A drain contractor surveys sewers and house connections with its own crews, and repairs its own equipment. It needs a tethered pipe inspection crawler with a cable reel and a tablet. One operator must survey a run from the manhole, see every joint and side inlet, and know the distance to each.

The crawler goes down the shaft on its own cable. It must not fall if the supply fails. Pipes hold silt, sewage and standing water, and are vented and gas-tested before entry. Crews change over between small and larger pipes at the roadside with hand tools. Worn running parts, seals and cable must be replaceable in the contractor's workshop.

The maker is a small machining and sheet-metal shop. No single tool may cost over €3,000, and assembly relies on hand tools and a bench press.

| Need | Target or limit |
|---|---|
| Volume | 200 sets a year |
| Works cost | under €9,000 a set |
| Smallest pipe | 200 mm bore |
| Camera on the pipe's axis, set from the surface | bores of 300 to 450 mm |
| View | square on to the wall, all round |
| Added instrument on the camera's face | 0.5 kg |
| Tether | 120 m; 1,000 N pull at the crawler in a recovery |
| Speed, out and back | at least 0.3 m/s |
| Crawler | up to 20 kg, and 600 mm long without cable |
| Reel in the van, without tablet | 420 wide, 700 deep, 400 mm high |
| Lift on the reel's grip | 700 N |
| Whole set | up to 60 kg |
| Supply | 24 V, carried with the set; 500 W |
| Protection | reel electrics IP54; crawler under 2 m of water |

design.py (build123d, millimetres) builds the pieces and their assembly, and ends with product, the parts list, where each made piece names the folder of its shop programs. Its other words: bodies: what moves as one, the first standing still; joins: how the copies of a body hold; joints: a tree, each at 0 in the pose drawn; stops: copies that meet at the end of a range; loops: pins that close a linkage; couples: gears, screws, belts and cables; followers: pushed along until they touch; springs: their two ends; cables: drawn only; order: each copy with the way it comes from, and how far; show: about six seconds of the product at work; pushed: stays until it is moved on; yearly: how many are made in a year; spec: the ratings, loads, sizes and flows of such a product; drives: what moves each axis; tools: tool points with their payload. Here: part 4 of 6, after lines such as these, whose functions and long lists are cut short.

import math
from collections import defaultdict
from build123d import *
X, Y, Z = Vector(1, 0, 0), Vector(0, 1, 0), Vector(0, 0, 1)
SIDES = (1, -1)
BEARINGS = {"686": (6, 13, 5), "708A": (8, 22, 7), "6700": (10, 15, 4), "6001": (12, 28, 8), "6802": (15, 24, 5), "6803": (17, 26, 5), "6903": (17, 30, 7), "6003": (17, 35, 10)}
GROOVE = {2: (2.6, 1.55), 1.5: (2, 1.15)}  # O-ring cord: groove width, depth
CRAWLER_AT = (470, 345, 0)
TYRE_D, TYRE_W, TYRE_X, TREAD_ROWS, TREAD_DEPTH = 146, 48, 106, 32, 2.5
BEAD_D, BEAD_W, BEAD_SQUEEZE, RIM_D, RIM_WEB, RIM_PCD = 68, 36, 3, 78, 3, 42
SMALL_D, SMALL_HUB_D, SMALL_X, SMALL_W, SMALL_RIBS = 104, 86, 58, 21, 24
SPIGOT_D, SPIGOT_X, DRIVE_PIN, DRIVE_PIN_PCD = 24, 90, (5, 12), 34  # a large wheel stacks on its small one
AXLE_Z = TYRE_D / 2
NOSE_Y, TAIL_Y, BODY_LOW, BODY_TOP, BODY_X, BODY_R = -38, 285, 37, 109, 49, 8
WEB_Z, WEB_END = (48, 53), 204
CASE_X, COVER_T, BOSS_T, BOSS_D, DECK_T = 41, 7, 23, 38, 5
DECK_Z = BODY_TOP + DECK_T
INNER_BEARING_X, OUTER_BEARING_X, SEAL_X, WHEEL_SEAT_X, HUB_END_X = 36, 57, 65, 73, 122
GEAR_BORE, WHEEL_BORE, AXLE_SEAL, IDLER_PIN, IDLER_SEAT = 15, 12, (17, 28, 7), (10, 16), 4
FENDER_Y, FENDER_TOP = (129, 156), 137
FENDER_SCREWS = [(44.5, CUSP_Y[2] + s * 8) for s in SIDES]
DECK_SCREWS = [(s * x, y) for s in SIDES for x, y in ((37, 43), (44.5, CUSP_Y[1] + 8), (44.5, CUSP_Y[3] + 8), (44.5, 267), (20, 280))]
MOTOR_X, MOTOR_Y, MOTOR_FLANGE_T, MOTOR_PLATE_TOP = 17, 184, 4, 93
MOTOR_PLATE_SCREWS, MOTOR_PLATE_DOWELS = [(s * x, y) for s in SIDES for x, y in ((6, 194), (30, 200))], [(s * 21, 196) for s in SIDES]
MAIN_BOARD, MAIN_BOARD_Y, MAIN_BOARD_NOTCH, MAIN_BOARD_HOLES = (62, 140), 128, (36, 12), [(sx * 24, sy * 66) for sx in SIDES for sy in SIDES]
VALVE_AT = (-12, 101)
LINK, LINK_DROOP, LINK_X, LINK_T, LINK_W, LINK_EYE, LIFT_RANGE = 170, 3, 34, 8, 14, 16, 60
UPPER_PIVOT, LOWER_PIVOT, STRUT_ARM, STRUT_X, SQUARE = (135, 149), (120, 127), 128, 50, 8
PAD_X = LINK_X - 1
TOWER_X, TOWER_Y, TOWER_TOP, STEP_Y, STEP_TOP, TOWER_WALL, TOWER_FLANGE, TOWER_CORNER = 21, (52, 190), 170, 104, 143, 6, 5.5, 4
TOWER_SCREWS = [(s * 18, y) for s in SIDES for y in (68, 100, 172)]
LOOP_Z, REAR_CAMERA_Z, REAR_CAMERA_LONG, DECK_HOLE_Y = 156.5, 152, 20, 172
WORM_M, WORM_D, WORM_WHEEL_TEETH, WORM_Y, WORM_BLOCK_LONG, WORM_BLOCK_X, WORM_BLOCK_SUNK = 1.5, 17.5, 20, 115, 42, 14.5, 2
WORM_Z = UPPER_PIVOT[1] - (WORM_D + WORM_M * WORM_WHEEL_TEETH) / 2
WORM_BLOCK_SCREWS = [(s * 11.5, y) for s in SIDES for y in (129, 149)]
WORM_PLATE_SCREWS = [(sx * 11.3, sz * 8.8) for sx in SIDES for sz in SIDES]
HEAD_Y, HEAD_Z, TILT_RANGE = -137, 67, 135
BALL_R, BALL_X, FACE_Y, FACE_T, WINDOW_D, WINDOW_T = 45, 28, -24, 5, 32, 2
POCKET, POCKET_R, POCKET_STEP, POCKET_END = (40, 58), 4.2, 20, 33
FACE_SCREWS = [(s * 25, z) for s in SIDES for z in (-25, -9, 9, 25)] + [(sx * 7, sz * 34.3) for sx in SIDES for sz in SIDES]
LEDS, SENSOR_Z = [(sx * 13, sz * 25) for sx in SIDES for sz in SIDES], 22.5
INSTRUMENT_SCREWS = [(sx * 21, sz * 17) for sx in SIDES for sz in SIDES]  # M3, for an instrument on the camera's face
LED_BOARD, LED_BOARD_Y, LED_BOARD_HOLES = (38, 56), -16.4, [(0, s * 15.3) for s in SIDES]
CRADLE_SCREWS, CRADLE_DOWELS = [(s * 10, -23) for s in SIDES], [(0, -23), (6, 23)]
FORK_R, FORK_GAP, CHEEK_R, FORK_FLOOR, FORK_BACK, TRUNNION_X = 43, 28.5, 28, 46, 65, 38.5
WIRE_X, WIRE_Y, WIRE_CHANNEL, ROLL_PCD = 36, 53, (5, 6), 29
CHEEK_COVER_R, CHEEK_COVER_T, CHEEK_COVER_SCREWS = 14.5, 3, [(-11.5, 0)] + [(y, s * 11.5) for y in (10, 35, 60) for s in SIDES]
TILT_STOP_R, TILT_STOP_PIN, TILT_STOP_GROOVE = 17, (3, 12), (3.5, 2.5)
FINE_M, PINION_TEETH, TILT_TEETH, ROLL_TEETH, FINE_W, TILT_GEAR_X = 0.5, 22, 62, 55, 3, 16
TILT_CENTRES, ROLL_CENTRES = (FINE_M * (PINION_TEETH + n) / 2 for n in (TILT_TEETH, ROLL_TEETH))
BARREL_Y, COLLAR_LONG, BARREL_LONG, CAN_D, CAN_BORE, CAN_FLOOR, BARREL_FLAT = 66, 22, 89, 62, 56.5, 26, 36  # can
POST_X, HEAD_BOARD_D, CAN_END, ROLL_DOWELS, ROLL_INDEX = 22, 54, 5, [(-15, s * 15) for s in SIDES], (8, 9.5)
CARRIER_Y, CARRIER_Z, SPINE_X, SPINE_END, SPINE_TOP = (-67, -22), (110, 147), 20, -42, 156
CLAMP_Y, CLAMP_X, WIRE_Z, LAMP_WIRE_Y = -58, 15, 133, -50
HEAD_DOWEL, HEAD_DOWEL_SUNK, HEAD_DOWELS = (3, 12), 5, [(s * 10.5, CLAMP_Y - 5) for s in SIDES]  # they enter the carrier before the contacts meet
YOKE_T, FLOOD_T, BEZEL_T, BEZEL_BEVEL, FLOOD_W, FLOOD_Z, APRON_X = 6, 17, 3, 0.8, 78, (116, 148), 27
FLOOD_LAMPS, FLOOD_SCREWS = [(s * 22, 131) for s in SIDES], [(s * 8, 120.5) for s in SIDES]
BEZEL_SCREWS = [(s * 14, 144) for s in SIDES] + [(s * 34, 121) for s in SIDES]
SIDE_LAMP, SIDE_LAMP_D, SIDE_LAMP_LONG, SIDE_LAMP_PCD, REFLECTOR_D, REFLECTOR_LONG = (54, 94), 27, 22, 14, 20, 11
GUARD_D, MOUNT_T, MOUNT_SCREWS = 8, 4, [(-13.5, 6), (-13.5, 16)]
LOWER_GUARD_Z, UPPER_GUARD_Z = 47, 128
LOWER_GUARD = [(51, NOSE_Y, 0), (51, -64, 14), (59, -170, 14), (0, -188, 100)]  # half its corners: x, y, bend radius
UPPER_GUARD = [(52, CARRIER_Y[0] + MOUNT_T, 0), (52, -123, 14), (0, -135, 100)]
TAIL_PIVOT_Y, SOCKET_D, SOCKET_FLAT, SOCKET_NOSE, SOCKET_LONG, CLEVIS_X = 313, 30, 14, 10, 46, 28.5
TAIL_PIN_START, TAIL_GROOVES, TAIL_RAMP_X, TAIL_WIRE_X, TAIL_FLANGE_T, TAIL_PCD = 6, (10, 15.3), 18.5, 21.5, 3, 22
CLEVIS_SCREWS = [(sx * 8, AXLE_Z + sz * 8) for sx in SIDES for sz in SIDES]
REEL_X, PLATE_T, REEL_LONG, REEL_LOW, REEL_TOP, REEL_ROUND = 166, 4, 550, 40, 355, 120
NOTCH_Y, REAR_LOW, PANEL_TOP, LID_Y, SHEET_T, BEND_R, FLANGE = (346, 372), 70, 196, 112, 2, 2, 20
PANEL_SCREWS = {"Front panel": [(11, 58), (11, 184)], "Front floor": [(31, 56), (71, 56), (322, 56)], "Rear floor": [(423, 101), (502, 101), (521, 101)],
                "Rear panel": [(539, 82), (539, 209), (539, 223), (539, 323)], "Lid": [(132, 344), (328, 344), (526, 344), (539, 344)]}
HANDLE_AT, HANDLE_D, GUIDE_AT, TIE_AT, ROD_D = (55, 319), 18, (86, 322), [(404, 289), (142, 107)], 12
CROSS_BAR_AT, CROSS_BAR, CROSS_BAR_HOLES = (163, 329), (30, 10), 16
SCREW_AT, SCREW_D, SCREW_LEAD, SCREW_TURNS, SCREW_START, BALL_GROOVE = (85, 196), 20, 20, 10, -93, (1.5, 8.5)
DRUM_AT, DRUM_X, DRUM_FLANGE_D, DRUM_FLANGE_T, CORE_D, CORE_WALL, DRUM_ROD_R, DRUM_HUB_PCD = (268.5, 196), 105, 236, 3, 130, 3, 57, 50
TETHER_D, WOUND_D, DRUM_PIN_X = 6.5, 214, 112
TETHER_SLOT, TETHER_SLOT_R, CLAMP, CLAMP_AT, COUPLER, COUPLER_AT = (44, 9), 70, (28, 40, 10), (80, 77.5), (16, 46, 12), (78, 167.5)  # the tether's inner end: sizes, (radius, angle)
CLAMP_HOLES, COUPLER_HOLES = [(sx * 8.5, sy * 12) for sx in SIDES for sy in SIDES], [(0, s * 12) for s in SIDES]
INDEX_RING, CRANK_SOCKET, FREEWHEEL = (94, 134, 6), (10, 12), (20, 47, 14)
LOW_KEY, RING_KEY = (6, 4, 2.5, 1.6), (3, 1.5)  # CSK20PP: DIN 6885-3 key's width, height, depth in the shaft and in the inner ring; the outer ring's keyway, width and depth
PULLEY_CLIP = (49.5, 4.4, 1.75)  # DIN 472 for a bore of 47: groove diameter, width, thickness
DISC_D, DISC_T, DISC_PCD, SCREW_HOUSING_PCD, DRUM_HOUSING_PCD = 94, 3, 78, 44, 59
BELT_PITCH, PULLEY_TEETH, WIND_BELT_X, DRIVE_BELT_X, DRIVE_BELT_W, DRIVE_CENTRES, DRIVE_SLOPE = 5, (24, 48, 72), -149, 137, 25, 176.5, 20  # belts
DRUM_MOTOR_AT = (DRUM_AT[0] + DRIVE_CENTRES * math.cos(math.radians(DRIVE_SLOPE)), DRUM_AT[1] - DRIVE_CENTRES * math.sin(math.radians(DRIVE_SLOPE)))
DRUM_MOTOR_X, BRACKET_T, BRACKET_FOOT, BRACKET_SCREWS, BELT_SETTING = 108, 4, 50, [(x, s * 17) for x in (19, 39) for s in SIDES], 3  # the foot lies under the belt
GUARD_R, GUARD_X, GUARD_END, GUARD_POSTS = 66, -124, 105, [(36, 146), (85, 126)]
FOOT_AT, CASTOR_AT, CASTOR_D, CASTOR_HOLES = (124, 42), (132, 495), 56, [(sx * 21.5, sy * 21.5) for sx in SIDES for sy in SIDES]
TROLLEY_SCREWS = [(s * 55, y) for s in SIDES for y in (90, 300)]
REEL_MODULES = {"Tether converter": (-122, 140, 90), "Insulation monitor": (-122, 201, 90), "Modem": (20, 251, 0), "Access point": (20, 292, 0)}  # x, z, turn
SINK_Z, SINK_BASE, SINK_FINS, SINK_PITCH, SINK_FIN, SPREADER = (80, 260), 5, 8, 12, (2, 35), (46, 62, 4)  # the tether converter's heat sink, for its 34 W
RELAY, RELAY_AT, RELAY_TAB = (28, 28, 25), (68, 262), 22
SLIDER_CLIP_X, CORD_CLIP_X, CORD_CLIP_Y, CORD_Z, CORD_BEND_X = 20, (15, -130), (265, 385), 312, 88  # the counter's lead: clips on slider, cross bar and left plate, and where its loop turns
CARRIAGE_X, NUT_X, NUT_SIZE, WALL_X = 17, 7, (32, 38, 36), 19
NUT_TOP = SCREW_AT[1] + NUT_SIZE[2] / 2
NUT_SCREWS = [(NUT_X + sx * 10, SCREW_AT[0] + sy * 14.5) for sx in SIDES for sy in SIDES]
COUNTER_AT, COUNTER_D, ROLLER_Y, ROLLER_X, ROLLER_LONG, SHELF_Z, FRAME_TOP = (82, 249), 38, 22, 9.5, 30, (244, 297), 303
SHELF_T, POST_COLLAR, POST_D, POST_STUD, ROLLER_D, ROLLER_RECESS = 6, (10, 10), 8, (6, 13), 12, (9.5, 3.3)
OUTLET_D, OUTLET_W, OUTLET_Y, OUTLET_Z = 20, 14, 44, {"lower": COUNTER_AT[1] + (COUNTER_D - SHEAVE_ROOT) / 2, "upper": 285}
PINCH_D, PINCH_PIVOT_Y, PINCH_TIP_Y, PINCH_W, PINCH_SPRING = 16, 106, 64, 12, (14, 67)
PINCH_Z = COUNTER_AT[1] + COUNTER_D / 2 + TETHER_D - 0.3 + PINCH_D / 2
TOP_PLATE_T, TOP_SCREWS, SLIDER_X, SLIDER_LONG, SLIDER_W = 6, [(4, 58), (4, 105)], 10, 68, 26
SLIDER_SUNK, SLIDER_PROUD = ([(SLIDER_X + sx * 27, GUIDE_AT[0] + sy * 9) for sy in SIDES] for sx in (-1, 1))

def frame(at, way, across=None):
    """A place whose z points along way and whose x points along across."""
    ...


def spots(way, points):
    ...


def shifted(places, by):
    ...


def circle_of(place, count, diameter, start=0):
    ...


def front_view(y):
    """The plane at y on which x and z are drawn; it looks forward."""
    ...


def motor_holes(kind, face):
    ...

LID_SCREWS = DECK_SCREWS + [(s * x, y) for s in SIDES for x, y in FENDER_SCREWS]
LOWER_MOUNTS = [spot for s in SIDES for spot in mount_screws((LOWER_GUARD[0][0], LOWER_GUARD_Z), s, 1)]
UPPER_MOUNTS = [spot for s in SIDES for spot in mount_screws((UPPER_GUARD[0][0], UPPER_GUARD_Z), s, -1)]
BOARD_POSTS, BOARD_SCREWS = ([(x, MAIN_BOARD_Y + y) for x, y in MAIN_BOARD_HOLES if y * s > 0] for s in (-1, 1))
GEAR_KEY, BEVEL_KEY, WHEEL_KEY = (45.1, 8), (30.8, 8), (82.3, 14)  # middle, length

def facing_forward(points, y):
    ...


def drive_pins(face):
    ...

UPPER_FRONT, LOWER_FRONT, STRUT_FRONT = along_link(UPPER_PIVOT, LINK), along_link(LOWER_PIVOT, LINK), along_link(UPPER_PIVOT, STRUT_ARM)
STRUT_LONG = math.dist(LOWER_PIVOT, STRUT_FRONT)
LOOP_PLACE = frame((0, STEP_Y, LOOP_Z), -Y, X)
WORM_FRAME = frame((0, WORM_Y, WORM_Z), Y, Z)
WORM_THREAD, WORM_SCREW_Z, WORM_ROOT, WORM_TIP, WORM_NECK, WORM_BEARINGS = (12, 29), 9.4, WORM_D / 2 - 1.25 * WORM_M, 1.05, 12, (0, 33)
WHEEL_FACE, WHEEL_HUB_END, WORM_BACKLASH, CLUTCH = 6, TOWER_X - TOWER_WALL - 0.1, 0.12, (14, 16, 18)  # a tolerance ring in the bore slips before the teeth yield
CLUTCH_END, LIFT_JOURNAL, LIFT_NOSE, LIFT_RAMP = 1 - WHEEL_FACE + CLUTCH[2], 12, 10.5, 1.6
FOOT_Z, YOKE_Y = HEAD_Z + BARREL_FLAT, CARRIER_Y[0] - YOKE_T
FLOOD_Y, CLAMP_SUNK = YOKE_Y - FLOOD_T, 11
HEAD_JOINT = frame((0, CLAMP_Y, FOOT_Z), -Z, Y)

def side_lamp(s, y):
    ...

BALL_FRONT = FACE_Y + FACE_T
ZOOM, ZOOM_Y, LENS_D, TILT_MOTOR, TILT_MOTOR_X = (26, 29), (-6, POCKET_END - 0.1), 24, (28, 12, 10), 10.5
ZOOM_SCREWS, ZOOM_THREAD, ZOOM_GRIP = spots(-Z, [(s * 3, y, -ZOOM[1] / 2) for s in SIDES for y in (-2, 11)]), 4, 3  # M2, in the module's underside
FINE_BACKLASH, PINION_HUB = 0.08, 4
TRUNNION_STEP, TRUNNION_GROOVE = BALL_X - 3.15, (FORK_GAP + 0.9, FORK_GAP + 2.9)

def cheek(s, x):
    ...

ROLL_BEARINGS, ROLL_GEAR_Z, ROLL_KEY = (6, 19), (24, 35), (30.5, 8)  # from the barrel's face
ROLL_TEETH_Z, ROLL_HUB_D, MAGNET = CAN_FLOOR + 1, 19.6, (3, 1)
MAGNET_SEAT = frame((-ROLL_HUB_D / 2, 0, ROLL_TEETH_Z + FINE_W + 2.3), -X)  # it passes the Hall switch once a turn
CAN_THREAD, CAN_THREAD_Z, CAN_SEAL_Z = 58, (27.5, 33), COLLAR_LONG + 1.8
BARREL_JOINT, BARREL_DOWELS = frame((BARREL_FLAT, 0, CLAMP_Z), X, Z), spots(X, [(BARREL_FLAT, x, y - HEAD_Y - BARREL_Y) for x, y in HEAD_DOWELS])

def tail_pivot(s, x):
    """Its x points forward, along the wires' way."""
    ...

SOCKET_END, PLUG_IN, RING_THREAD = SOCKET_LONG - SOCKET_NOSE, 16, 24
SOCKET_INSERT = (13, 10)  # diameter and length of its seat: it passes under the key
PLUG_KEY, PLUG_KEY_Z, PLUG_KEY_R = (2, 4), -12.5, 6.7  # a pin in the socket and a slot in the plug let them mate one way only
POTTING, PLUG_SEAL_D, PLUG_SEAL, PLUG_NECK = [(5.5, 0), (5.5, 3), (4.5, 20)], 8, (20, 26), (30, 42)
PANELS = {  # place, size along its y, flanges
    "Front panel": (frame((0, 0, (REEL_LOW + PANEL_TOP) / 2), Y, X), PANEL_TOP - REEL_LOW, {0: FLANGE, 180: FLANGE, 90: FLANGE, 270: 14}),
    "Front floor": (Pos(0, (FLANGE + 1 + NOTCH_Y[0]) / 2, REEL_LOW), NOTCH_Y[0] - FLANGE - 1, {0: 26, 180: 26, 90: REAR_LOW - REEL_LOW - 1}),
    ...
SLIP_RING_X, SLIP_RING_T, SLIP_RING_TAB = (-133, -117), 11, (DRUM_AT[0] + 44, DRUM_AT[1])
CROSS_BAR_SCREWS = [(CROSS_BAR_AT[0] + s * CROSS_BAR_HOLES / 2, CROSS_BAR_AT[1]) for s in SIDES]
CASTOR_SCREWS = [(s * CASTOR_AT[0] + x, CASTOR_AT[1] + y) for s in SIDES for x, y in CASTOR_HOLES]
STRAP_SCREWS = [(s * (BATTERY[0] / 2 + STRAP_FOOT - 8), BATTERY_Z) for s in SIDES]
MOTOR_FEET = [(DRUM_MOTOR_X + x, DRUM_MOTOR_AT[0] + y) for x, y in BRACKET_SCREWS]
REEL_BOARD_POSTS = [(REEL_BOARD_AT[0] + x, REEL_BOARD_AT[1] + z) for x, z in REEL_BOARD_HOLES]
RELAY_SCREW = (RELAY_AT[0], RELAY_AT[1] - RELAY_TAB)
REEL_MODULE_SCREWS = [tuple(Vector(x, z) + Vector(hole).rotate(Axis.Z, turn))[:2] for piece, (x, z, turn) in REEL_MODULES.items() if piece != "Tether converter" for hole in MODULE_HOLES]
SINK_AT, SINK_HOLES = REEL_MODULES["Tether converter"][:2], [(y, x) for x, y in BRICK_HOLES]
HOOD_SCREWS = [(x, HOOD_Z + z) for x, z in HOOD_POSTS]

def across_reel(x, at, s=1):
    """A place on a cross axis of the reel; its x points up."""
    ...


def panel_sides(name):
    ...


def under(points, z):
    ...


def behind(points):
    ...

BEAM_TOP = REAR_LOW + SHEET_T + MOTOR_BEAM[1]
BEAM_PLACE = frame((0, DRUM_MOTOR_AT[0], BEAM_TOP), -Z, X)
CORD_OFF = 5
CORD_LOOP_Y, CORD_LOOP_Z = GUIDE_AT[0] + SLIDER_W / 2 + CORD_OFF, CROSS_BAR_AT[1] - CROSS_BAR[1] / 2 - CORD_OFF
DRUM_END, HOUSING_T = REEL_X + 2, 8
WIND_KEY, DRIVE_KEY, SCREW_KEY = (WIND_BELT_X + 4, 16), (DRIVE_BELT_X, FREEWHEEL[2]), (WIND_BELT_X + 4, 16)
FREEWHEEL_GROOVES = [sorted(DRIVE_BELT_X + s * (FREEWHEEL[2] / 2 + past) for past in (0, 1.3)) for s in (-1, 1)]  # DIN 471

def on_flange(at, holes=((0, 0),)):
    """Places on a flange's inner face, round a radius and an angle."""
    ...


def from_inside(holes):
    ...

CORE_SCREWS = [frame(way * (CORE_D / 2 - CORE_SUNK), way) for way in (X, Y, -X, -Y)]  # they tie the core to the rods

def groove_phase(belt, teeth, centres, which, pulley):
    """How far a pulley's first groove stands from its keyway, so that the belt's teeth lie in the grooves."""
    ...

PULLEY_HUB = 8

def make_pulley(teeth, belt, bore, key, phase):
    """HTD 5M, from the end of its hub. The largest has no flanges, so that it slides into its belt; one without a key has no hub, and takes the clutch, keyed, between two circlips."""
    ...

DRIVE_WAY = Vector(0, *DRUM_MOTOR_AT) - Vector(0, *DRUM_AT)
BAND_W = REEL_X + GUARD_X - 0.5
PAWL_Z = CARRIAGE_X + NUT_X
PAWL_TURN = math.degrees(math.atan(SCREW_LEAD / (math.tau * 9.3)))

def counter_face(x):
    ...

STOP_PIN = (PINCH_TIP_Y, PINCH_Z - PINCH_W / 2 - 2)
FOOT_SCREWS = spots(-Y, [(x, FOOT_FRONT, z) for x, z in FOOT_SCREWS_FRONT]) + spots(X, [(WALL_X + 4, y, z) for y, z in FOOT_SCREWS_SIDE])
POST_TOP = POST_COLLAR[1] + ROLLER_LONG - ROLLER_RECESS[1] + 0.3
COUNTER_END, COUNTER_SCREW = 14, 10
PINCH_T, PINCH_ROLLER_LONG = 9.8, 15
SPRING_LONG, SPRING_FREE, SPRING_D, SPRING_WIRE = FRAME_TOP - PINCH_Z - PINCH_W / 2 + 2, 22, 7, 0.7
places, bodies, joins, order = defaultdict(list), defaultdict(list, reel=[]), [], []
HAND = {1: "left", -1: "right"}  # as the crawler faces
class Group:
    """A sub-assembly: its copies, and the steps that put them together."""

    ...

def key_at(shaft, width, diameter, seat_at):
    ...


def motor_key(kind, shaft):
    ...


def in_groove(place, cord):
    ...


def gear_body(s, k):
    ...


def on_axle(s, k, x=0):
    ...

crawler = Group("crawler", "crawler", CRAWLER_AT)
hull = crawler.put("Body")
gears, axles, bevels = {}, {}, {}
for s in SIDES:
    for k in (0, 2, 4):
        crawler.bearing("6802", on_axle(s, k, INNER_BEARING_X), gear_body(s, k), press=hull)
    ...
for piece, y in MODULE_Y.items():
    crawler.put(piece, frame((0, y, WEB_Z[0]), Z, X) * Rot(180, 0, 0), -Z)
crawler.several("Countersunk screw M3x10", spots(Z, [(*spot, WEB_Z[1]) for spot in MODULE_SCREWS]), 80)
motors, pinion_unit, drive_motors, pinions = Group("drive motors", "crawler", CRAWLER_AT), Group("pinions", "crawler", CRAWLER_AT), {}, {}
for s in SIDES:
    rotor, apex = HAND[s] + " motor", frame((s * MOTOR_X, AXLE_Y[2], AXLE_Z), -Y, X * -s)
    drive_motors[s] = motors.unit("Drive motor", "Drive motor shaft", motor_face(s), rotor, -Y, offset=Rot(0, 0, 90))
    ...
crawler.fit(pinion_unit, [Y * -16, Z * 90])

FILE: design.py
crawler.several("Dowel 4x8", under(MOTOR_PLATE_DOWELS, WEB_Z[1] + 4), press=hull)
crawler.several("Cap screw M4x10", under(MOTOR_PLATE_SCREWS, WEB_Z[0]))
crawler.several("Standoff M3x40", [Pos(*spot, WEB_Z[1]) for spot in BOARD_POSTS], 80)
crawler.put("Main board", Pos(0, MAIN_BOARD_Y, MOTOR_PLATE_TOP))
crawler.several("Button screw M3x6", [Pos(*spot, MOTOR_PLATE_TOP + 1.6) for spot in BOARD_POSTS + BOARD_SCREWS])
crawler.put("Fill valve", frame((VALVE_AT[0], TAIL_Y, VALVE_AT[1]), Y))
belly = frame((0, 0, BODY_LOW), -Z, -X)
bottom = Group("belly", "crawler", CRAWLER_AT)
bottom.put("Belly plate", belly)
bottom.put("Deck O-ring", in_groove(belly, 2), Z)
crawler.fit(bottom, -Z)
crawler.several("Countersunk screw M4x12", under(LID_SCREWS, BODY_LOW - DECK_T))

# ---- the lift's drive, on the deck
worm_drive, motor_plate = Group("worm drive", "crawler", CRAWLER_AT), WORM_FRAME * Pos(0, 0, -3)
worm_drive.put("Worm block")
worm_drive.bearing("708A", WORM_FRAME * Pos(0, 0, WORM_BEARINGS[1]), "lift worm", -Y)
worm = worm_drive.put("Worm", WORM_FRAME, -Y, body="lift worm")
worm_drive.bearing("708A", WORM_FRAME * Pos(0, 0, WORM_BEARINGS[0]), "lift worm", -Y)
lift_motor_unit = Group("lift motor", "crawler", CRAWLER_AT)
lift_motor_unit.put("Lift motor plate", motor_plate)
lift_motor = lift_motor_unit.unit("Lift motor", "Lift motor shaft", motor_plate, "lift worm", -Y)
lift_motor_unit.several("Countersunk screw M2x6", motor_holes("lift", WORM_FRAME))
worm_drive.fit(lift_motor_unit, -Y)
worm_drive.several("Cap screw M3x8", spots(-Y, [(x, WORM_Y - 3, WORM_Z + z) for x, z in WORM_PLATE_SCREWS]), 80)
worm_drive.put("Set screw M3x4", WORM_FRAME * frame((5.5, 0, WORM_SCREW_Z), X), body="lift worm", glue=worm)

tower_unit, lift_axis = Group("tower", "crawler", CRAWLER_AT), frame((0, *UPPER_PIVOT), X, -Z)
tower = tower_unit.put("Lift tower")
tower_unit.put("Lift bush", frame((TOWER_X - TOWER_WALL, *UPPER_PIVOT), X), press=tower)
tower_unit.put("Loop connector", LOOP_PLACE)
tower_unit.put("Panel nut M12", frame((0, STEP_Y + TOWER_WALL, LOOP_Z), Y, X), [Y * 12, Z * -70])
rear_camera, rear_wall = Group("rear camera", "crawler", CRAWLER_AT), frame((0, TOWER_Y[1], REAR_CAMERA_Z), Y, X)
rear_camera.put("Rear camera", rear_wall)
rear_camera.put("O-ring 18x1.5", in_groove(rear_wall, 1.5), -Y)
tower_unit.fit(rear_camera, Y)
tower_unit.put("Panel nut M12", frame((0, TOWER_Y[1] - TOWER_WALL, REAR_CAMERA_Z), -Y, X), [Y * -16, Z * -70])
height_sensor = tower_unit.unit("Potentiometer", "Potentiometer rotor", lift_axis * Pos(0, 0, TOWER_WALL - TOWER_X), "lift arm", -Z, glue=tower)
wheel_unit = Group("worm wheel", "lift arm", CRAWLER_AT)
worm_wheel = wheel_unit.put("Worm wheel", lift_axis)
clutch = wheel_unit.put("Tolerance ring", lift_axis * Pos(0, 0, CLUTCH_END - CLUTCH[2]), -X, press=worm_wheel)
tower_unit.fit(wheel_unit, -Z)
# The shaft comes through the empty bush seat and slides through the potentiometer; the press drives the wheel away from that, with its hub on the far wall. The seals go on last.
lift_shaft = tower_unit.put("Lift shaft", lift_axis, -X, 100, "lift arm", glue=height_sensor[1], press=clutch)
tower_unit.put("Lift bush", frame((TOWER_WALL - TOWER_X, *UPPER_PIVOT), -X), press=tower)
for s in SIDES:
    tower_unit.put("Lift seal", frame((s * PAD_X, *UPPER_PIVOT), X * -s), X * s, press=tower)
tower_unit.put("Tower O-ring", in_groove(Pos(0, 0, DECK_Z), 2), -Z)

top = Group("deck", "crawler", CRAWLER_AT)
top.put("Deck", Pos(0, 0, BODY_TOP))
top.fit(worm_drive)
top.several("Countersunk screw M3x8", under(WORM_BLOCK_SCREWS, BODY_TOP))
top.fit(tower_unit)
top.several("Countersunk screw M3x12", under(TOWER_SCREWS, BODY_TOP))
top.put("Deck O-ring", in_groove(Pos(0, 0, BODY_TOP), 2), -Z)
crawler.fit(top)
crawler.several("Countersunk screw M4x12", [Pos(*spot, DECK_Z) for spot in DECK_SCREWS])
for s in SIDES:
    crawler.put("Fender", Location() if s > 0 else Pos(0, sum(FENDER_Y)) * Rot(0, 0, 180), X * s)
crawler.several("Cap screw M4x20", [Pos(s * x, y, DECK_Z + 8) for s in SIDES for x, y in FENDER_SCREWS])


def weld_guard(piece, body, half, z, up):
    """A guard with its two mounts, whose rear faces are flush with the rod's ends."""
    frame_ = Group(piece.lower(), body, CRAWLER_AT)
    rod, (x, y, _) = frame_.put(piece, Pos(0, 0, z)), half[0]
    for s in SIDES:
        frame_.put("Guard mount", frame((s * x, y - MOUNT_T * (s * up < 0), z), Y * -s * up, X * s), Y, weld=rod)
    return frame_


crawler.fit(weld_guard("Lower guard", "crawler", LOWER_GUARD, LOWER_GUARD_Z, 1), -Y)
crawler.several("Button screw M4x10", spots(-Y, [(x, NOSE_Y - MOUNT_T, z) for x, z in LOWER_MOUNTS]))

# ---- the head: ball, fork, barrel
HEAD_AT = tuple(Vector(CRAWLER_AT) + Vector(0, HEAD_Y, HEAD_Z))
tilt_axis = frame((TILT_MOTOR_X, 0, TILT_CENTRES), X, Z)
cradle_unit = Group("cradle", "ball", HEAD_AT)
cradle = cradle_unit.put("Camera cradle")
cradle_unit.put("Zoom camera", way=Y)
cradle_unit.several("Cap screw M2x6", shifted(ZOOM_SCREWS, ZOOM_GRIP))
tilt_motor = cradle_unit.unit("Tilt motor", "Tilt motor shaft", tilt_axis, "tilt motor", -X, glue=cradle)
tilt_pinion_at = tilt_axis * Pos(0, 0, TILT_GEAR_X - PINION_HUB - TILT_MOTOR_X)
tilt_pinion = cradle_unit.put("Pinion", tilt_pinion_at, body="tilt motor")
cradle_unit.put("Set screw M2x3", tilt_pinion_at * frame((4, 0, PINION_HUB / 2), X), body="tilt motor", glue=tilt_pinion)

ball_unit = Group("ball", "ball", HEAD_AT)
ball = ball_unit.put("Lens housing")
for s in SIDES:
    ball_unit.bearing("6700", cheek(s, BALL_X - 7.2), "fork", press=ball)
    ball_unit.put("Tilt seal", cheek(s, BALL_X - 3), press=ball)  # its lip faces the water
ball_unit.several("Dowel 4x8", facing_forward(CRADLE_DOWELS, POCKET_STEP + 4), press=ball)
ball_unit.fit(cradle_unit, -Y)
ball_unit.several("Cap screw M3x10", spots(-Y, [(x, POCKET_STEP - 5, z) for x, z in CRADLE_SCREWS]))
tilt_gear = ball_unit.put("Tilt gear", cheek(1, TILT_GEAR_X), [Z * -3, Y * -70], body="fork")

head = Group("head", "fork", HEAD_AT)
fork = head.put("Fork")
head.fit(ball_unit, -Y)
tilt_stop = head.put("Dowel 3x12", cheek(1, BALL_X - TILT_STOP_GROOVE[1] + 0.4) * Pos(TILT_STOP_R, 0), press=fork)
for s in SIDES:
    pin = Group(HAND[s] + " trunnion", "fork", HEAD_AT)
    if s > 0:
        pin.put("Trunnion", cheek(s, 0))
    else:
        pin.put("Hollow trunnion", cheek(s, 0), press=fork)
    pin.put("O-ring 9.5x1.5", cheek(s, sum(TRUNNION_GROOVE) / 2), X * -s)
    head.fit(pin, X * s)

roll_axis = frame((0, BARREL_Y, 0), Y, Z)
along = lambda z, x=0, y=0: roll_axis * Pos(x, y, z)
head.put("O-ring 15x1.5", along(-5 - GROOVE[1.5][1] / 2))
roll_shaft = head.put("Roll shaft", roll_axis)
head.several("Countersunk screw M3x10", circle_of(along(-1), 4, ROLL_PCD, 45))
barrel_unit = Group("barrel", "carrier", HEAD_AT)
barrel = barrel_unit.put("Barrel", roll_axis)
barrel_unit.bearing("6803", along(ROLL_BEARINGS[1]), "fork", -Y, press=barrel)
barrel_unit.put("Bearing spacer", along(ROLL_BEARINGS[0] + BEARINGS["6803"][2]), -Y)
barrel_unit.bearing("6803", along(ROLL_BEARINGS[0]), "fork", -Y, press=barrel)
barrel_unit.put("Roll seal", along(5.3) * Rot(180, 0, 0), press=barrel)  # its lip faces the water
barrel_unit.several("Dowel 4x20", [along(CAN_FLOOR - 5, *spot) for spot in ROLL_DOWELS], press=barrel)
barrel_unit.put("O-ring 56.5x1.5", along(CAN_SEAL_Z))
barrel_unit.several("Dowel 3x12", [roll_axis * spot for spot in shifted(BARREL_DOWELS, -HEAD_DOWEL_SUNK)], press=barrel)
barrel_unit.put("Head connector plug", roll_axis * BARREL_JOINT, glue=barrel)
head.fit(barrel_unit, Y)
head.put("Key 3x8", key_at(roll_axis, 3, 14, ROLL_KEY), [Z * 3, Y * 40])
gear_unit = Group("roll gear", "fork", HEAD_AT)
roll_gear = gear_unit.put("Roll gear", roll_axis)
gear_unit.put("Index magnet", roll_axis * MAGNET_SEAT * Pos(0, 0, -MAGNET[1]), glue=roll_gear)
head.fit(gear_unit, Y)
head.put("Circlip 14", along(ROLL_GEAR_Z[1] + 0.05))
head.several("Standoff M3x12", [along(CAN_FLOOR, 0, s * POST_X) for s in SIDES], body="carrier")
PLATE_Z = CAN_FLOOR + 12
roll_motor_unit, roll_motor_at = Group("roll motor", "carrier", HEAD_AT), roll_axis * frame((-ROLL_CENTRES, 0, PLATE_Z + 3), -Z, -X)
roll_plate = roll_motor_unit.put("Roll motor plate", along(PLATE_Z))
roll_motor_unit.put("Cable bush 6x9x3", along(PLATE_Z, POST_X - 1), press=roll_plate)
roll_motor_unit.put("Hall switch", along(PLATE_Z - 7, *ROLL_INDEX), glue=roll_plate)
roll_motor = roll_motor_unit.unit("Roll motor", "Roll motor shaft", roll_motor_at, "roll motor", Y)
roll_motor_unit.several("Countersunk screw M2x6", shifted(motor_holes("roll", roll_motor_at), 3))
roll_pinion_at = roll_motor_at * Pos(0, 0, PLATE_Z + 3 - ROLL_TEETH_Z - FINE_W - PINION_HUB)
roll_pinion = roll_motor_unit.put("Pinion", roll_pinion_at, body="roll motor")
roll_motor_unit.put("Set screw M2x3", roll_pinion_at * frame((4, 0, PINION_HUB / 2), X), body="roll motor", glue=roll_pinion)
head.fit(roll_motor_unit, Y)
head_slip_ring = head.unit("Head slip ring", "Head slip ring rotor", along(PLATE_Z), "fork", body="carrier", offset=Pos(0, 0, -6), glue=roll_plate)
joins.append([head_slip_ring[1], roll_shaft, "glue"])
head.several("Standoff M3x22", [along(PLATE_Z + 3, 0, s * POST_X) for s in SIDES], body="carrier")
head.put("Head board", along(PLATE_Z + 25), body="carrier")
head.several("Button screw M3x6", [along(PLATE_Z + 26.6, 0, s * POST_X) for s in SIDES], body="carrier")
head.put("Motor can", roll_axis, travel=90, body="carrier")
head.put("Fill valve", along(BARREL_LONG), body="carrier")

# The slip ring's leads come with their contacts crimped on. They are laid through the open cheek, and get their plug's housing in the open ball.
head.put("Cheek O-ring", cheek(-1, TRUNNION_X - GROOVE[1.5][1] / 2))
for s in SIDES:
    head.put("Cheek cover", cheek(s, TRUNNION_X))
    head.several("Countersunk screw M2x8", [cheek(s, TRUNNION_X + CHEEK_COVER_T) * Pos(*spot) for spot in CHEEK_COVER_SCREWS])
led_board = frame((0, LED_BOARD_Y, 0), -Y, X)
head.put("LED board", led_board, body="ball")
head.several("Tapping screw", [led_board * Pos(*spot, 1.6) for spot in LED_BOARD_HOLES], body="ball")
head.put("Face O-ring", frame((0, BALL_FRONT + GROOVE[1.5][1] / 2, 0), -Y, X), body="ball")
face_unit = Group("face", "ball", HEAD_AT)
face_plate = face_unit.put("Face plate")
face_unit.put("Window", frame((0, FACE_Y + WINDOW_T + 0.2, 0), -Y), glue=face_plate)
face_unit.several("LED lens", spots(-Y, [(x, FACE_Y + 2.5, z) for x, z in LEDS]), glue=face_plate)
face_unit.put("Light sensor window", frame((0, FACE_Y + 3.3, SENSOR_Z), -Y), glue=face_plate)
face_unit.several("Set screw M3x3", spots(-Y, [(x, FACE_Y, z) for x, z in INSTRUMENT_SCREWS]), 20, glue=face_plate)  # they keep silt out of the instrument's threads
head.fit(face_unit, -Y)
head.several("Cap screw M2x6", spots(-Y, [(x, FACE_Y + 3, z) for x, z in FACE_SCREWS]), body="ball")

# ---- lamps and carrier
lamps = Group("lamps", "carrier", CRAWLER_AT)
yoke = lamps.put("Lamp yoke")
lamps.put("Cable bush 5x7x6", frame((0, CARRIER_Y[0], WIRE_Z - 1), -Y), press=yoke)

for s in SIDES:
    lamp = Group(HAND[s] + " lamp", "carrier", CRAWLER_AT)
    housing = lamp.put("Side lamp housing", side_lamp(s, YOKE_Y))
    lamp.put("Cable seal", side_lamp(s, YOKE_Y), Y, press=housing)
    lamp.put("Reflector lamp", side_lamp(s, YOKE_Y - SIDE_LAMP_LONG + REFLECTOR_LONG + 3), glue=housing)
    lamp.put("Lamp glass", side_lamp(s, YOKE_Y - SIDE_LAMP_LONG + 3), glue=housing)
    lamps.put("Cable bush 3x4.5x6", side_lamp(s, CARRIER_Y[0]), press=yoke)
    lamps.fit(lamp, -Y)
    lamps.several("Button screw M3x10", circle_of(side_lamp(s, CARRIER_Y[0]) * Rot(180, 0, 0), 2, SIDE_LAMP_PCD))
lamps.fit(weld_guard("Upper guard", "carrier", UPPER_GUARD, UPPER_GUARD_Z, -1))
mount_seats = spots(Y, [(x, CARRIER_Y[0] + MOUNT_T, z) for x, z in UPPER_MOUNTS])
lamps.several("Washer M4", mount_seats)
lamps.several("Button screw M4x10", shifted(mount_seats, 0.8))
carrier_unit = Group("carrier", "carrier", CRAWLER_AT)
carrier = carrier_unit.put("Carrier")
carrier_unit.put("Cable gland", frame((0, CARRIER_Y[1], WIRE_Z), Y))
carrier_unit.put("Head connector", HEAD_JOINT, glue=carrier)
carrier_unit.put("O-ring 12x1.5", in_groove(Pos(0, CLAMP_Y, FOOT_Z), 1.5), -Z)
carrier_unit.several("Cable seal", [frame((s * (PAD_X - 6), LAMP_WIRE_Y, WIRE_Z), X * s) for s in SIDES], press=carrier)
carrier_unit.put("O-ring 10x1.5", in_groove(frame((0, CARRIER_Y[0], WIRE_Z), Y), 1.5), -Y)
carrier_unit.fit(lamps, -Y)
flood_unit = Group("flood lamp", "carrier", CRAWLER_AT)
flood = flood_unit.put("Flood housing")
flood_unit.put("Flood O-ring", in_groove(front_view(YOKE_Y).location, 1.5), Y)
carrier_unit.fit(flood_unit, [Y * -2, Z * 60])
carrier_unit.several("Cap screw M4x25", spots(-Y, [(x, FLOOD_Y + 5, z) for x, z in FLOOD_SCREWS]), 30)
for x, z in FLOOD_LAMPS:
    carrier_unit.put("Reflector lamp", frame((x, FLOOD_Y + REFLECTOR_LONG + 2, z), -Y), [Y * -16, Z * 50], glue=flood)
    carrier_unit.put("Lamp glass", frame((x, FLOOD_Y + 2, z), -Y), [Y * -8, Z * 50], glue=flood)
carrier_unit.put("Flood bezel", way=Z)
carrier_unit.several("Countersunk screw M2x8", spots(-Y, [(x, FLOOD_Y - BEZEL_T, z) for x, z in BEZEL_SCREWS]), 20)
carrier_unit.fit(head, -Z)
carrier_unit.several("Cap screw M4x50", [Pos(s * CLAMP_X, CLAMP_Y, SPINE_TOP - CLAMP_SUNK) for s in SIDES], 80)

# ---- links and gas springs
FORWARD, STRUT_WAY = Vector(0, *UPPER_FRONT) - Vector(0, *UPPER_PIVOT), Vector(0, *STRUT_FRONT) - Vector(0, *LOWER_PIVOT)
for s in SIDES:
    side, bars, at = HAND[s], {}, lambda x, pivot: frame((s * x, *pivot), X * s)
    crawler.put("Thrust washer", at(PAD_X + 0.05, UPPER_PIVOT), body="lift arm")
    for piece, body, rear, front in (("Upper link", "lift arm", UPPER_PIVOT, UPPER_FRONT), ("Lower link", side + " lower link", LOWER_PIVOT, LOWER_FRONT)):
        arm = Group(f"{side} {piece.lower()}", body, CRAWLER_AT)
        bar = bars[piece] = arm.put(piece, frame((s * (LINK_X + LINK_T / 2) - LINK_T / 2, *rear), X, FORWARD))
        arm.put("Link bush 10", at(PAD_X + 0.05, front), X * -s, press=bar)
        if piece == "Lower link":
            arm.put("Link bush 8", at(PAD_X + 0.05, rear), X * -s, press=bar)
        crawler.fit(arm, X * s)
    crawler.put("Washer M5", at(LINK_X + LINK_T, UPPER_PIVOT), body="lift arm")
    crawler.put("Button screw M5x12", at(LINK_X + LINK_T + 2, UPPER_PIVOT), body="lift arm", glue=lift_shaft)
    crawler.put("Pivot spacer", at(LINK_X + LINK_T + 0.05, LOWER_PIVOT))
    crawler.put("Pivot spacer", at(LINK_X + LINK_T + 0.05, STRUT_FRONT), body="lift arm")
    crawler.unit("Gas spring", "Gas spring rod", frame((s * STRUT_X, *LOWER_PIVOT), STRUT_WAY, X), side + " gas spring rod", X * s, body=side + " gas spring", offset=Pos(0, 0, STRUT_LONG))
    crawler.put("Shoulder screw 6x20", at(PAD_X, LOWER_PIVOT), glue=tower)
    crawler.put("Shoulder screw 6x12", at(LINK_X + LINK_T, STRUT_FRONT), body="lift arm", glue=bars["Upper link"])
crawler.fit(carrier_unit, [Z * 12, Y * -14, Z * 150])
crawler.several("Shoulder screw 6x10", [frame((s * PAD_X, *pivot), X * s) for s in SIDES for pivot in (UPPER_FRONT, LOWER_FRONT)], body="carrier", glue=carrier)

# ---- tail
tail_axis = frame((0, TAIL_PIVOT_Y, AXLE_Z), Y, X)
plug_at = tail_axis * Pos(0, 0, SOCKET_END)
clevis_unit = Group("clevis", "crawler", CRAWLER_AT)
clevis = clevis_unit.put("Tail clevis")
clevis_unit.put("O-ring 7x1.5", in_groove(frame((TAIL_WIRE_X, TAIL_Y, AXLE_Z), Y), 1.5), -Y)
crawler.fit(clevis_unit, Y)
crawler.several("Cap screw M4x12", spots(Y, [(x, TAIL_Y + 4.8, z) for x, z in CLEVIS_SCREWS]), 80)
socket_unit = Group("socket", "tail", CRAWLER_AT)
socket = socket_unit.put("Tail socket", tail_axis)
# The key is driven into its reamed hole and laser-welded all round from outside; the socket is leak-tested before its contacts go in
socket_unit.put("Dowel 2x4", plug_at * frame((0, PLUG_KEY_R, PLUG_KEY_Z), Y), travel=20, weld=socket)
crawler.fit(socket_unit, Y)
for s in SIDES:
    pin = Group(HAND[s] + " tail trunnion", "crawler", CRAWLER_AT)
    trunnion = pin.put("Tail trunnion", tail_pivot(s, 0))
    if s > 0:
        pin.put("Cable bush 4x5x2", tail_pivot(s, TAIL_WIRE_X) * frame((3.2, 0, 0), X), press=trunnion)
        pin.put("Cable bush 4.5x6x4", tail_pivot(s, TAIL_PIN_START), X * -s, press=trunnion)
    pin.put("O-ring 13x1.5", tail_pivot(s, CLEVIS_X - GROOVE[1.5][1] / 2), X * -s)
    for start in TAIL_GROOVES[::-1]:
        pin.put("O-ring 9.5x1.5", tail_pivot(s, start + GROOVE[1.5][0] / 2), X * -s)
    crawler.fit(pin, X * s)
    crawler.several("Countersunk screw M3x8", circle_of(tail_pivot(s, CLEVIS_X + TAIL_FLANGE_T), 3, TAIL_PCD, 60))
    crawler.put("Set screw M8x5", tail_pivot(s, CLEVIS_X + TAIL_FLANGE_T), glue=trunnion)  # with thread sealant, once the leads are through
crawler.put("Socket contacts", plug_at * Pos(0, 0, -PLUG_IN - SOCKET_INSERT[1]), body="tail", glue=socket)  # a keyed gauge plug holds it while the glue sets
plug_unit = Group("plug", "tail", CRAWLER_AT)
plug = plug_unit.put("Tether plug", plug_at)
plug_unit.put("Cable bush 6.5x8.3x6", plug_at * Pos(0, 0, PLUG_SEAL[0]), -Y, press=plug)
plug_unit.put("Potting", plug_at, "poured", glue=plug)
plug_unit.put("Plug contacts", plug_at * Pos(0, 0, -PLUG_IN), -Y, glue=plug)
plug_unit.put("O-ring 13.5x1.5", plug_at * Pos(0, 0, -5), -Y)
plug_unit.put("Lock ring", plug_at)
bend_guard = plug_unit.put("Spring sleeve", plug_at * Pos(0, 0, PLUG_NECK[0]), press=plug)  # its first coils are wound on to the plug's neck
plug_unit.put("Cable bush 6.5x10x6", plug_at * Pos(0, 0, PLUG_NECK[1]), travel=100, press=bend_guard)
crawler.fit(plug_unit, Y)

# ---- wheels: for small pipes the large ones come off, and a short screw holds each small one, as on the middle axles
for s in SIDES:
    for k in (2, 0, 4):
        body, end = gear_body(s, k), SPIGOT_X if k == 2 else HUB_END_X
        crawler.put("Square key 4x14", key_at(on_axle(s, k), 4, WHEEL_BORE, WHEEL_KEY), [Y * 6, X * s * 80], body=body)
        small = Group(body + " small", body, CRAWLER_AT)
        small_hub = small.put("Small wheel hub", on_axle(s, k, SMALL_X))
        small.put("Small tyre", on_axle(s, k, SMALL_X), glue=small_hub)
        if k != 2:
            small.several("Grooved pin 5x12", drive_pins(on_axle(s, k, WHEEL_SEAT_X + 0.5)), press=small_hub)
        crawler.fit(small, X * s)
        if k != 2:
            large, middle = Group(body + " large", body, CRAWLER_AT), on_axle(s, k, TYRE_X)
            large.put("Wheel hub", on_axle(s, k))
            # the tyre is bonded to both seats, and the screws squeeze its bead between the flanges
            inner_rim = large.put("Rim half", middle * Rot(180, 0, 0), X * s)
            large_tyre = large.put("Tyre", middle, travel=80, glue=inner_rim)
            large.put("Rim half", middle, glue=large_tyre)
            large.several("Cap screw M5x14", shifted(circle_of(middle, 4, RIM_PCD, 45), RIM_WEB))
            crawler.fit(large, X * s)
        crawler.put("Washer M5", on_axle(s, k, end), body=body)
        crawler.put("Cap screw M5x12" if k == 2 else "Cap screw M5x45", on_axle(s, k, end + 2), body=body, glue=axles[s, k])

# ---- the reel is built on its left plate; each cross member is screwed to it as it comes
reel = Group("reel", "reel")
left_plate = reel.put("Left plate", frame((-REEL_X - PLATE_T, 0, 0), X, Y))
reel.several("Cord clip", [across_reel(-REEL_X, (y, CORD_Z)) for y in CORD_CLIP_Y], glue=left_plate)

journals = {}


def fit_bearing_housings(group, s):
    for piece, size, at, x, turns, screw, count, circle, start in (
        ("Drum bearing housing", "6003", DRUM_AT, REEL_X, "drum", "Button screw M5x10", 4, DRUM_HOUSING_PCD, 45),
        ("Screw bearing housing", "6001", SCREW_AT, REEL_X + PLATE_T * (s > 0), "reversing screw", "Button screw M4x10", 3, SCREW_HOUSING_PCD, 0),
    ):
        place, sheet = across_reel(s * x, at, s), DISC_T if x > REEL_X else PLATE_T
        housing = group.put(piece, place, X * -s)
        journals[turns, s] = group.bearing(size, place * Pos(0, 0, -HOUSING_T + 2 * (size == "6001")), turns, X * -s, press=housing)[1]
        group.several(screw, shifted(circle_of(place, count, circle, start), sheet))


def screw_plate(s, piece, points):
    reel.several(piece, [across_reel(s * (REEL_X + PLATE_T), at, s) for at in points])


fit_bearing_housings(reel, -1)
drum_unit, drum_axis = Group("drum", "drum"), across_reel(0, DRUM_AT)
drum_ends = {}
for s in SIDES:
    drum_ends[s], end = Group(f"drum end {s:+}", "drum"), across_reel(0, DRUM_AT, s)
    drum_ends[s].hub = drum_ends[s].put("Drum hub", end)
    drum_ends[s].put("Drum flange", end * Pos(0, 0, DRUM_X))
    drum_ends[s].several("Button screw M5x10", shifted(circle_of(end, 4, DRUM_HUB_PCD, 45), DRUM_X + DRUM_FLANGE_T))
drum_shaft = drum_unit.put("Drum shaft", drum_axis)
drum_unit.fit(drum_ends[-1], -X)
tie_screws = lambda s, seat_x: shifted(circle_of(across_reel(0, DRUM_AT, s), 4, 2 * DRUM_ROD_R, 45), seat_x)
FLANGE_X, core_at, left_flange = DRUM_X + DRUM_FLANGE_T, drum_axis * Rot(0, 0, 45), across_reel(-DRUM_X, DRUM_AT, -1)
drum_unit.several("Drum rod", [core_at * Rot(0, 0, 90 * k) * Pos(DRUM_ROD_R, 0) for k in range(4)], 300)
drum_unit.several("Button screw M5x12", tie_screws(-1, FLANGE_X))
drum_unit.put("Drum core", core_at, travel=300)
drum_unit.several("Countersunk screw M4x12", [core_at * spot for spot in CORE_SCREWS])
drum_unit.fit(drum_ends[1], X)
for s in SIDES:
    drum_unit.put("Spring pin 5x30", frame((s * DRUM_PIN_X, DRUM_AT[0] - 15, DRUM_AT[1]), Y), travel=140, press=drum_ends[s].hub)
drum_unit.put("Index ring", drum_axis * Pos(0, 0, FLANGE_X), travel=80)
drum_unit.several("Countersunk screw M5x20", tie_screws(1, FLANGE_X + INDEX_RING[2]))
for piece, at, holes, screw in (("Tether clamp", CLAMP_AT, CLAMP_HOLES, "Countersunk screw M4x12"), ("Tether coupler", COUPLER_AT, COUPLER_HOLES, "Countersunk screw M4x8")):
    drum_unit.put(piece, left_flange * on_flange(at)[0] * Pos(0, 0, DRUM_FLANGE_T))
    drum_unit.several(screw, [left_flange * hole for hole in from_inside(on_flange(at, holes))])
drum_unit.put("Tether", drum_axis, "wound")
drum_slip_ring = drum_unit.unit("Drum slip ring", "Drum slip ring rotor", drum_axis * Pos(0, 0, SLIP_RING_X[0]), "drum", -X, body="reel")
joins.append([drum_slip_ring[1], drum_shaft, "press"])  # the rotor's own set screws hold it
drum_unit.put("Standoff M4x33", across_reel(SLIP_RING_X[0], SLIP_RING_TAB, -1), body="reel")

WIND_TEETH, DRIVE_TEETH = (PULLEY_TEETH[0], PULLEY_TEETH[2]), (PULLEY_TEETH[1], PULLEY_TEETH[0])
WIND_BELT = frame((WIND_BELT_X, *DRUM_AT), X, -Y), WIND_TEETH, DRUM_AT[0] - SCREW_AT[0]
DRIVE_BELT = frame((DRIVE_BELT_X, *DRUM_AT), X, DRIVE_WAY), DRIVE_TEETH, DRIVE_CENTRES
DRIVE_PULLEY_X = DRIVE_BELT_X - (DRIVE_BELT_W + 5) / 2 - PULLEY_HUB
PULLEYS = {  # place, belt, which end of it, belt width, bore, key, grams
    "Drum wind pulley": (across_reel(WIND_BELT_X + 15, DRUM_AT, -1), WIND_BELT, 0, 9, 20, 6, 35),
    "Screw pulley": (across_reel(WIND_BELT_X + 15, SCREW_AT, -1), WIND_BELT, 1, 9, 15, 5, 380),
    "Drum drive pulley": (across_reel(DRIVE_PULLEY_X, DRUM_AT), DRIVE_BELT, 0, DRIVE_BELT_W, FREEWHEEL[1] - 0.02, 0, 215),
    "Motor pulley": (across_reel(DRIVE_PULLEY_X, DRUM_MOTOR_AT), DRIVE_BELT, 1, DRIVE_BELT_W, 16, 5, 75),
}


def make_pulley_for(piece):
    place, belt, which, wide, bore, key, _ = PULLEYS[piece]
    return make_pulley(belt[1][which], wide, bore, key, groove_phase(*belt, which, place))


def fit_pulley(group, piece, body):
    place, _, _, _, bore, *_ = PULLEYS[piece]
    name = group.put(piece, place, body=body)
    group.put("Set screw M4x5", place * frame((0, bore / 2 + 4.98, PULLEY_HUB / 2), Y), travel=20, body=body, glue=name)
    return name


drum_unit.put("Key 6x16", key_at(drum_axis, 6, 20, WIND_KEY), travel=30)
wind_pulley = fit_pulley(drum_unit, "Drum wind pulley", "drum")
# The motor winds in, lowers and brakes through a one-way bearing: it pushes no slack out, and a crank can wind in past its brake. The pulley is listed with the drum
freewheel = Group("freewheel", "drum")
drive_pulley = freewheel.put("Drum drive pulley", PULLEYS["Drum drive pulley"][0])
freewheel.put("Bore circlip 47", drum_axis * Pos(0, 0, FREEWHEEL_GROOVES[0][1] - PULLEY_CLIP[2] - 0.05), -X)
freewheel.put("One-way bearing", drum_axis * Pos(0, 0, FREEWHEEL_GROOVES[0][1]), press=drive_pulley)  # the fit centres it; the keys carry the torque
freewheel.put("Square key 3x14", drum_axis * frame((FREEWHEEL[1] / 2 - RING_KEY[1], 0, DRIVE_BELT_X), X, Z), X)
freewheel.put("Bore circlip 47", drum_axis * Pos(0, 0, FREEWHEEL_GROOVES[1][0] + 0.05))
drum_unit.put("Circlip 20", drum_axis * Pos(0, 0, FREEWHEEL_GROOVES[0][0] + 0.05))
drum_unit.put("Low key 6x4x14", drum_axis * frame((FREEWHEEL[0] / 2 - LOW_KEY[2], 0, DRIVE_BELT_X), X, Z), travel=30)
drum_unit.fit(freewheel, X)
drum_unit.put("Circlip 20", drum_axis * Pos(0, 0, FREEWHEEL_GROOVES[1][0] + 0.05))
wind_belt = drum_unit.put("Wind belt", WIND_BELT[0], "wound", body="reel")  # hung slack over its pulley before the drum goes in
reel.fit(drum_unit, X)
screw_plate(-1, "Button screw M4x10", [SLIP_RING_TAB])

# ---- level wind
CARRIAGE_AT, TOP_Z = (CARRIAGE_X, 0, 0), FRAME_TOP + TOP_PLATE_T
carriage = Group("carriage", "carriage", CARRIAGE_AT)
carriage_frame = carriage.put("Carriage frame")
carriage.several("Button screw M3x6", FOOT_SCREWS)
counter = carriage.unit("Counter encoder", "Counter encoder shaft", counter_face(WALL_X + 4), "measuring wheel", X)
carriage.several("Button screw M3x8", motor_holes("counter", counter_face(WALL_X)))
wheel_at = frame((0, *COUNTER_AT), X, Z)
measuring_wheel = carriage.put("Measuring wheel", wheel_at, -X, body="measuring wheel")
carriage.put("Set screw M3x5", wheel_at * frame((7.5, 0, COUNTER_SCREW), X), [Z * 6, Y * 60], body="measuring wheel", glue=measuring_wheel)
stop_pin = carriage.put("Stop pin", frame((WALL_X + 4, *STOP_PIN), -X), X, press=carriage_frame)
pinch = Group("pinch arm", "pinch arm", CARRIAGE_AT)
ARM_X = WALL_X - PINCH_T - 0.1
pinch_arm = pinch.put("Pinch arm", frame((ARM_X, PINCH_PIVOT_Y, PINCH_Z), X, Y))
pinch_roller_at = lambda y: frame((ARM_X - PINCH_ROLLER_LONG - 0.1, y, PINCH_Z), X)
pinch.put("Pinch roller", pinch_roller_at(COUNTER_AT[0]), -X, body="pinch roller")
pinch.put("Shoulder screw 6x16", frame((ARM_X, COUNTER_AT[0], PINCH_Z), -X), glue=pinch_arm)
carriage.fit(pinch, -X)
# Rollers before and behind it take the tether's pull, so that the measuring wheel bears only the pinch spring
carriage.put("Pinch roller", pinch_roller_at(PINCH_PIVOT_Y), -X, body="inlet roller")
carriage.put("Shoulder screw 6x25", frame((WALL_X, PINCH_PIVOT_Y, PINCH_Z), -X))
carriage.put("Nut M5", frame((WALL_X + 4, PINCH_PIVOT_Y, PINCH_Z), X))
pinch_spring = carriage.put("Pinch spring", Pos(*PINCH_SPRING, FRAME_TOP - SPRING_LONG))
for name, z in OUTLET_Z.items():
    outlet, at, half = Group(name + " outlet roller", name + " outlet roller", CARRIAGE_AT), lambda x, way=X: frame((x, OUTLET_Y, z), way), OUTLET_W / 2
    roller = outlet.put("Outlet sheave" if name == "lower" else "Outlet roller", at(0))
    outlet.bearing("686", at(-half), "carriage", -X, press=roller)
    outlet.put("Spacer 6.2x8x4", at(-2), body="carriage")
    outlet.bearing("686", at(2), "carriage", press=roller)
    outlet.put("Spacer 6.2x8x1", at(-half - 1), -X, body="carriage")
    outlet.put("Cap screw M6x40", at(-half - 1, -X), body="carriage")
    outlet.put("Spacer 6.2x8x1", at(half), body="carriage")
    outlet.put("Spacer 6.2x12x11", at(half + 1), body="carriage")
    carriage.fit(outlet, -X)
    carriage.put("Nut M6", at(WALL_X + 4))
for s in SIDES:
    foot = Pos(s * ROLLER_X, ROLLER_Y, SHELF_Z[0])
    guide_post = carriage.put("Guide post", foot * Rot(0, 0, 90))
    carriage.put("Nut M6", foot * frame((0, 0, -SHELF_T), -Z))
    carriage.put("Guide roller", foot * Pos(0, 0, POST_COLLAR[1] + 0.1), body=HAND[s] + " guide roller")
    carriage.put("Washer M4", foot * Pos(0, 0, POST_TOP))
    carriage.put("Button screw M4x8", foot * Pos(0, 0, POST_TOP + 0.8), glue=guide_post)
slide, slider_at = Group("slider", "carriage", CARRIAGE_AT), Pos(SLIDER_X, *GUIDE_AT)
slider = slide.put("Slider", slider_at)
slide.several("Slider bush", [slider_at * frame((s * (SLIDER_LONG / 2 - 15), 0, 0), X * s) for s in SIDES], press=slider)
slide.put("Top plate", Pos(0, 0, FRAME_TOP), -Z)
slide.several("Countersunk screw M4x12", under(SLIDER_SUNK, FRAME_TOP))
slide.several("Button screw M4x12", under(SLIDER_PROUD, FRAME_TOP))
slide.put("Cord clip", frame((SLIDER_CLIP_X, CORD_LOOP_Y - CORD_OFF, CORD_LOOP_Z), Y, Z), glue=slider)
carriage.fit(slide)
carriage.several("Countersunk screw M4x12", [Pos(*spot, TOP_Z) for spot in TOP_SCREWS])

wind, screw_axis = Group("level wind", "carriage"), across_reel(0, SCREW_AT)
reversing_screw = wind.put("Reversing screw", screw_axis, body="reversing screw")
wind.put("Key 5x16", key_at(screw_axis, 5, 15, SCREW_KEY), travel=30, body="reversing screw")
screw_pulley = fit_pulley(wind, "Screw pulley", "reversing screw")
wind.put("Nut block", Pos(PAWL_Z, *SCREW_AT), X, 200)
pawl = wind.put("Pawl", Pos(PAWL_Z, *SCREW_AT) * Rot(0, 0, PAWL_TURN), body="pawl")
wind.fit(carriage)
wind.several("Cap screw M4x45", under([(CARRIAGE_X + x, y) for x, y in NUT_SCREWS], NUT_TOP - NUT_SIZE[2]))
wind.put("Cross rod", across_reel(0, GUIDE_AT), travel=260, body="reel")
reel.fit(wind, [X * 14, Y * -200])
screw_plate(-1, "Button screw M6x16", [GUIDE_AT])
reel.several("Standoff M4x42", [across_reel(-REEL_X, at) for at in GUARD_POSTS], 30)
screw_plate(-1, "Button screw M4x10", GUARD_POSTS)
belt_guard = Group("belt guard", "reel")
belt_guard.put("Belt guard band", frame((GUARD_X - BAND_W, *SCREW_AT), X, Y), -X, weld=belt_guard.put("Belt guard side", frame((GUARD_X, *SCREW_AT), X, Y)))
reel.fit(belt_guard, -Y, 160)
reel.several("Button screw M4x8", [across_reel(GUARD_X + 3, at) for at in GUARD_POSTS])
for at in TIE_AT:
    reel.put("Cross rod", across_reel(0, at), travel=360)
    screw_plate(-1, "Button screw M6x16", [at])
handle_bar = reel.put("Handle bar", across_reel(0, HANDLE_AT), -Y, 100)
screw_plate(-1, "Button screw M8x20", [HANDLE_AT])

cross_bar = reel.put("Cross bar", Pos(0, *CROSS_BAR_AT))
screw_plate(-1, "Button screw M4x12", CROSS_BAR_SCREWS)
reel.several("Cord clip", [frame((x, CROSS_BAR_AT[0], CORD_LOOP_Z + CORD_OFF), -Z, Y) for x in CORD_CLIP_X], 20, glue=cross_bar)


# ---- floors, drive and electrics
def from_behind(faces):
    return [face * frame((0, 0, -SHEET_T), -Z) for face in faces]


def panel_group(name, *welded):
    """A panel with what is welded to it (piece, place), and the nuts in its side flanges."""
    group = Group(name.lower(), "reel")
    group.sheet = group.put(name, PANELS[name][0])
    for piece, place in welded:
        group.put(piece, place, Z, weld=group.sheet)
    group.several("Clinch nut M4", from_behind(panel_sides(name)), 20, press=group.sheet)  # clinched: the sheet flows into the nut's undercut
    return group


def fit_panel(group, way=Z, travel=100):
    reel.fit(group, way, travel)
    screw_plate(-1, "Button screw M4x8", PANEL_SCREWS[group.name.capitalize()])


floor = panel_group("Front floor")
for s in SIDES:
    foot = Pos(s * FOOT_AT[0], FOOT_AT[1])
    floor.put("Foot", foot, -Z)
    floor.put("Cap screw M6x20", foot * frame((0, 0, REEL_LOW - 12), -Z))
    floor.put("Nut M6", foot * Pos(0, 0, REEL_LOW + SHEET_T))
floor.put("Trolley handle", Pos(0, 0, REEL_LOW), -Z)
floor.several("Button screw M5x10", [Pos(*spot, REEL_LOW + SHEET_T) for spot in TROLLEY_SCREWS])
fit_panel(floor, -Z)

bay, BAY_FLOOR = panel_group("Rear floor", ("Motor beam", BEAM_PLACE)), REAR_LOW + SHEET_T
for s in SIDES:
    bay.unit("Castor", "Castor wheel", Pos(s * CASTOR_AT[0], CASTOR_AT[1], CASTOR_D / 2), HAND[s] + " castor", -Z, offset=frame((0, 0, 0), X))
bay.several("Button screw M6x12", [Pos(*spot, BAY_FLOOR) for spot in CASTOR_SCREWS])
bay.several("Nut M6", under(CASTOR_SCREWS, REAR_LOW - 2))
drum_motor_at = across_reel(DRUM_MOTOR_X, DRUM_MOTOR_AT)
bay.put("Motor bracket", Pos(DRUM_MOTOR_X, DRUM_MOTOR_AT[0], BEAM_TOP))
bay.several("Washer M5", under(MOTOR_FEET, BEAM_TOP - SHEET_T))
bay.several("Cap screw M5x14", under(MOTOR_FEET, BEAM_TOP - SHEET_T - 2))
bay.several("Nut M5", [Pos(*spot, BEAM_TOP + BRACKET_T) for spot in MOTOR_FEET])
drum_motor = bay.unit("Drum motor", "Drum motor shaft", drum_motor_at, "drum motor", -X)
bay.several("Button screw M5x12", shifted(motor_holes("drum", drum_motor_at), BRACKET_T), 30)
bay.put("Key 5x32", motor_key("drum", drum_motor_at), travel=30, body="drum motor")
motor_pulley = fit_pulley(bay, "Motor pulley", "drum motor")
fit_panel(bay, Y, 220)
drive_belt = reel.put("Drive belt", DRIVE_BELT[0], "wound")  # endless: it is slipped over both pulleys from the open right side

back, INSIDE = panel_group("Rear panel"), REEL_LONG - SHEET_T
back.several("Clinch nut M5", behind(STRAP_SCREWS), press=back.sheet)  # the battery comes out with the heat sink in place
back.several("Standoff M4x70", facing_forward(HOOD_SCREWS, INSIDE))
back.several("Button screw M4x8", behind(HOOD_SCREWS))
back.put("Relay", frame((RELAY_AT[0], INSIDE, RELAY_AT[1]), -Y, X))
back.put("Button screw M5x10", *behind([RELAY_SCREW]))
back.put("Nut M5", frame((RELAY_SCREW[0], INSIDE - 2, RELAY_SCREW[1]), -Y, X))
for piece, (x, z, turn) in REEL_MODULES.items():
    back.put(piece, frame((x, INSIDE, z), -Y, X) * Rot(0, 0, turn))
back.several("Standoff M3x16", spots(-Y, [(x, INSIDE, z) for x, z in REEL_BOARD_POSTS]))
back.several("Button screw M3x8", behind(REEL_BOARD_POSTS + REEL_MODULE_SCREWS))
# The panel is masked bare under converter and spreader; four screws draw sink, spreader, panel and baseplate together on thermal paste
back.put("Heat spreader", frame((SINK_AT[0], REEL_LONG, SINK_AT[1]), Y, X))
back.put("Heat sink", Pos(SINK_AT[0], REEL_LONG + SPREADER[2], SINK_AT[1]), Y)
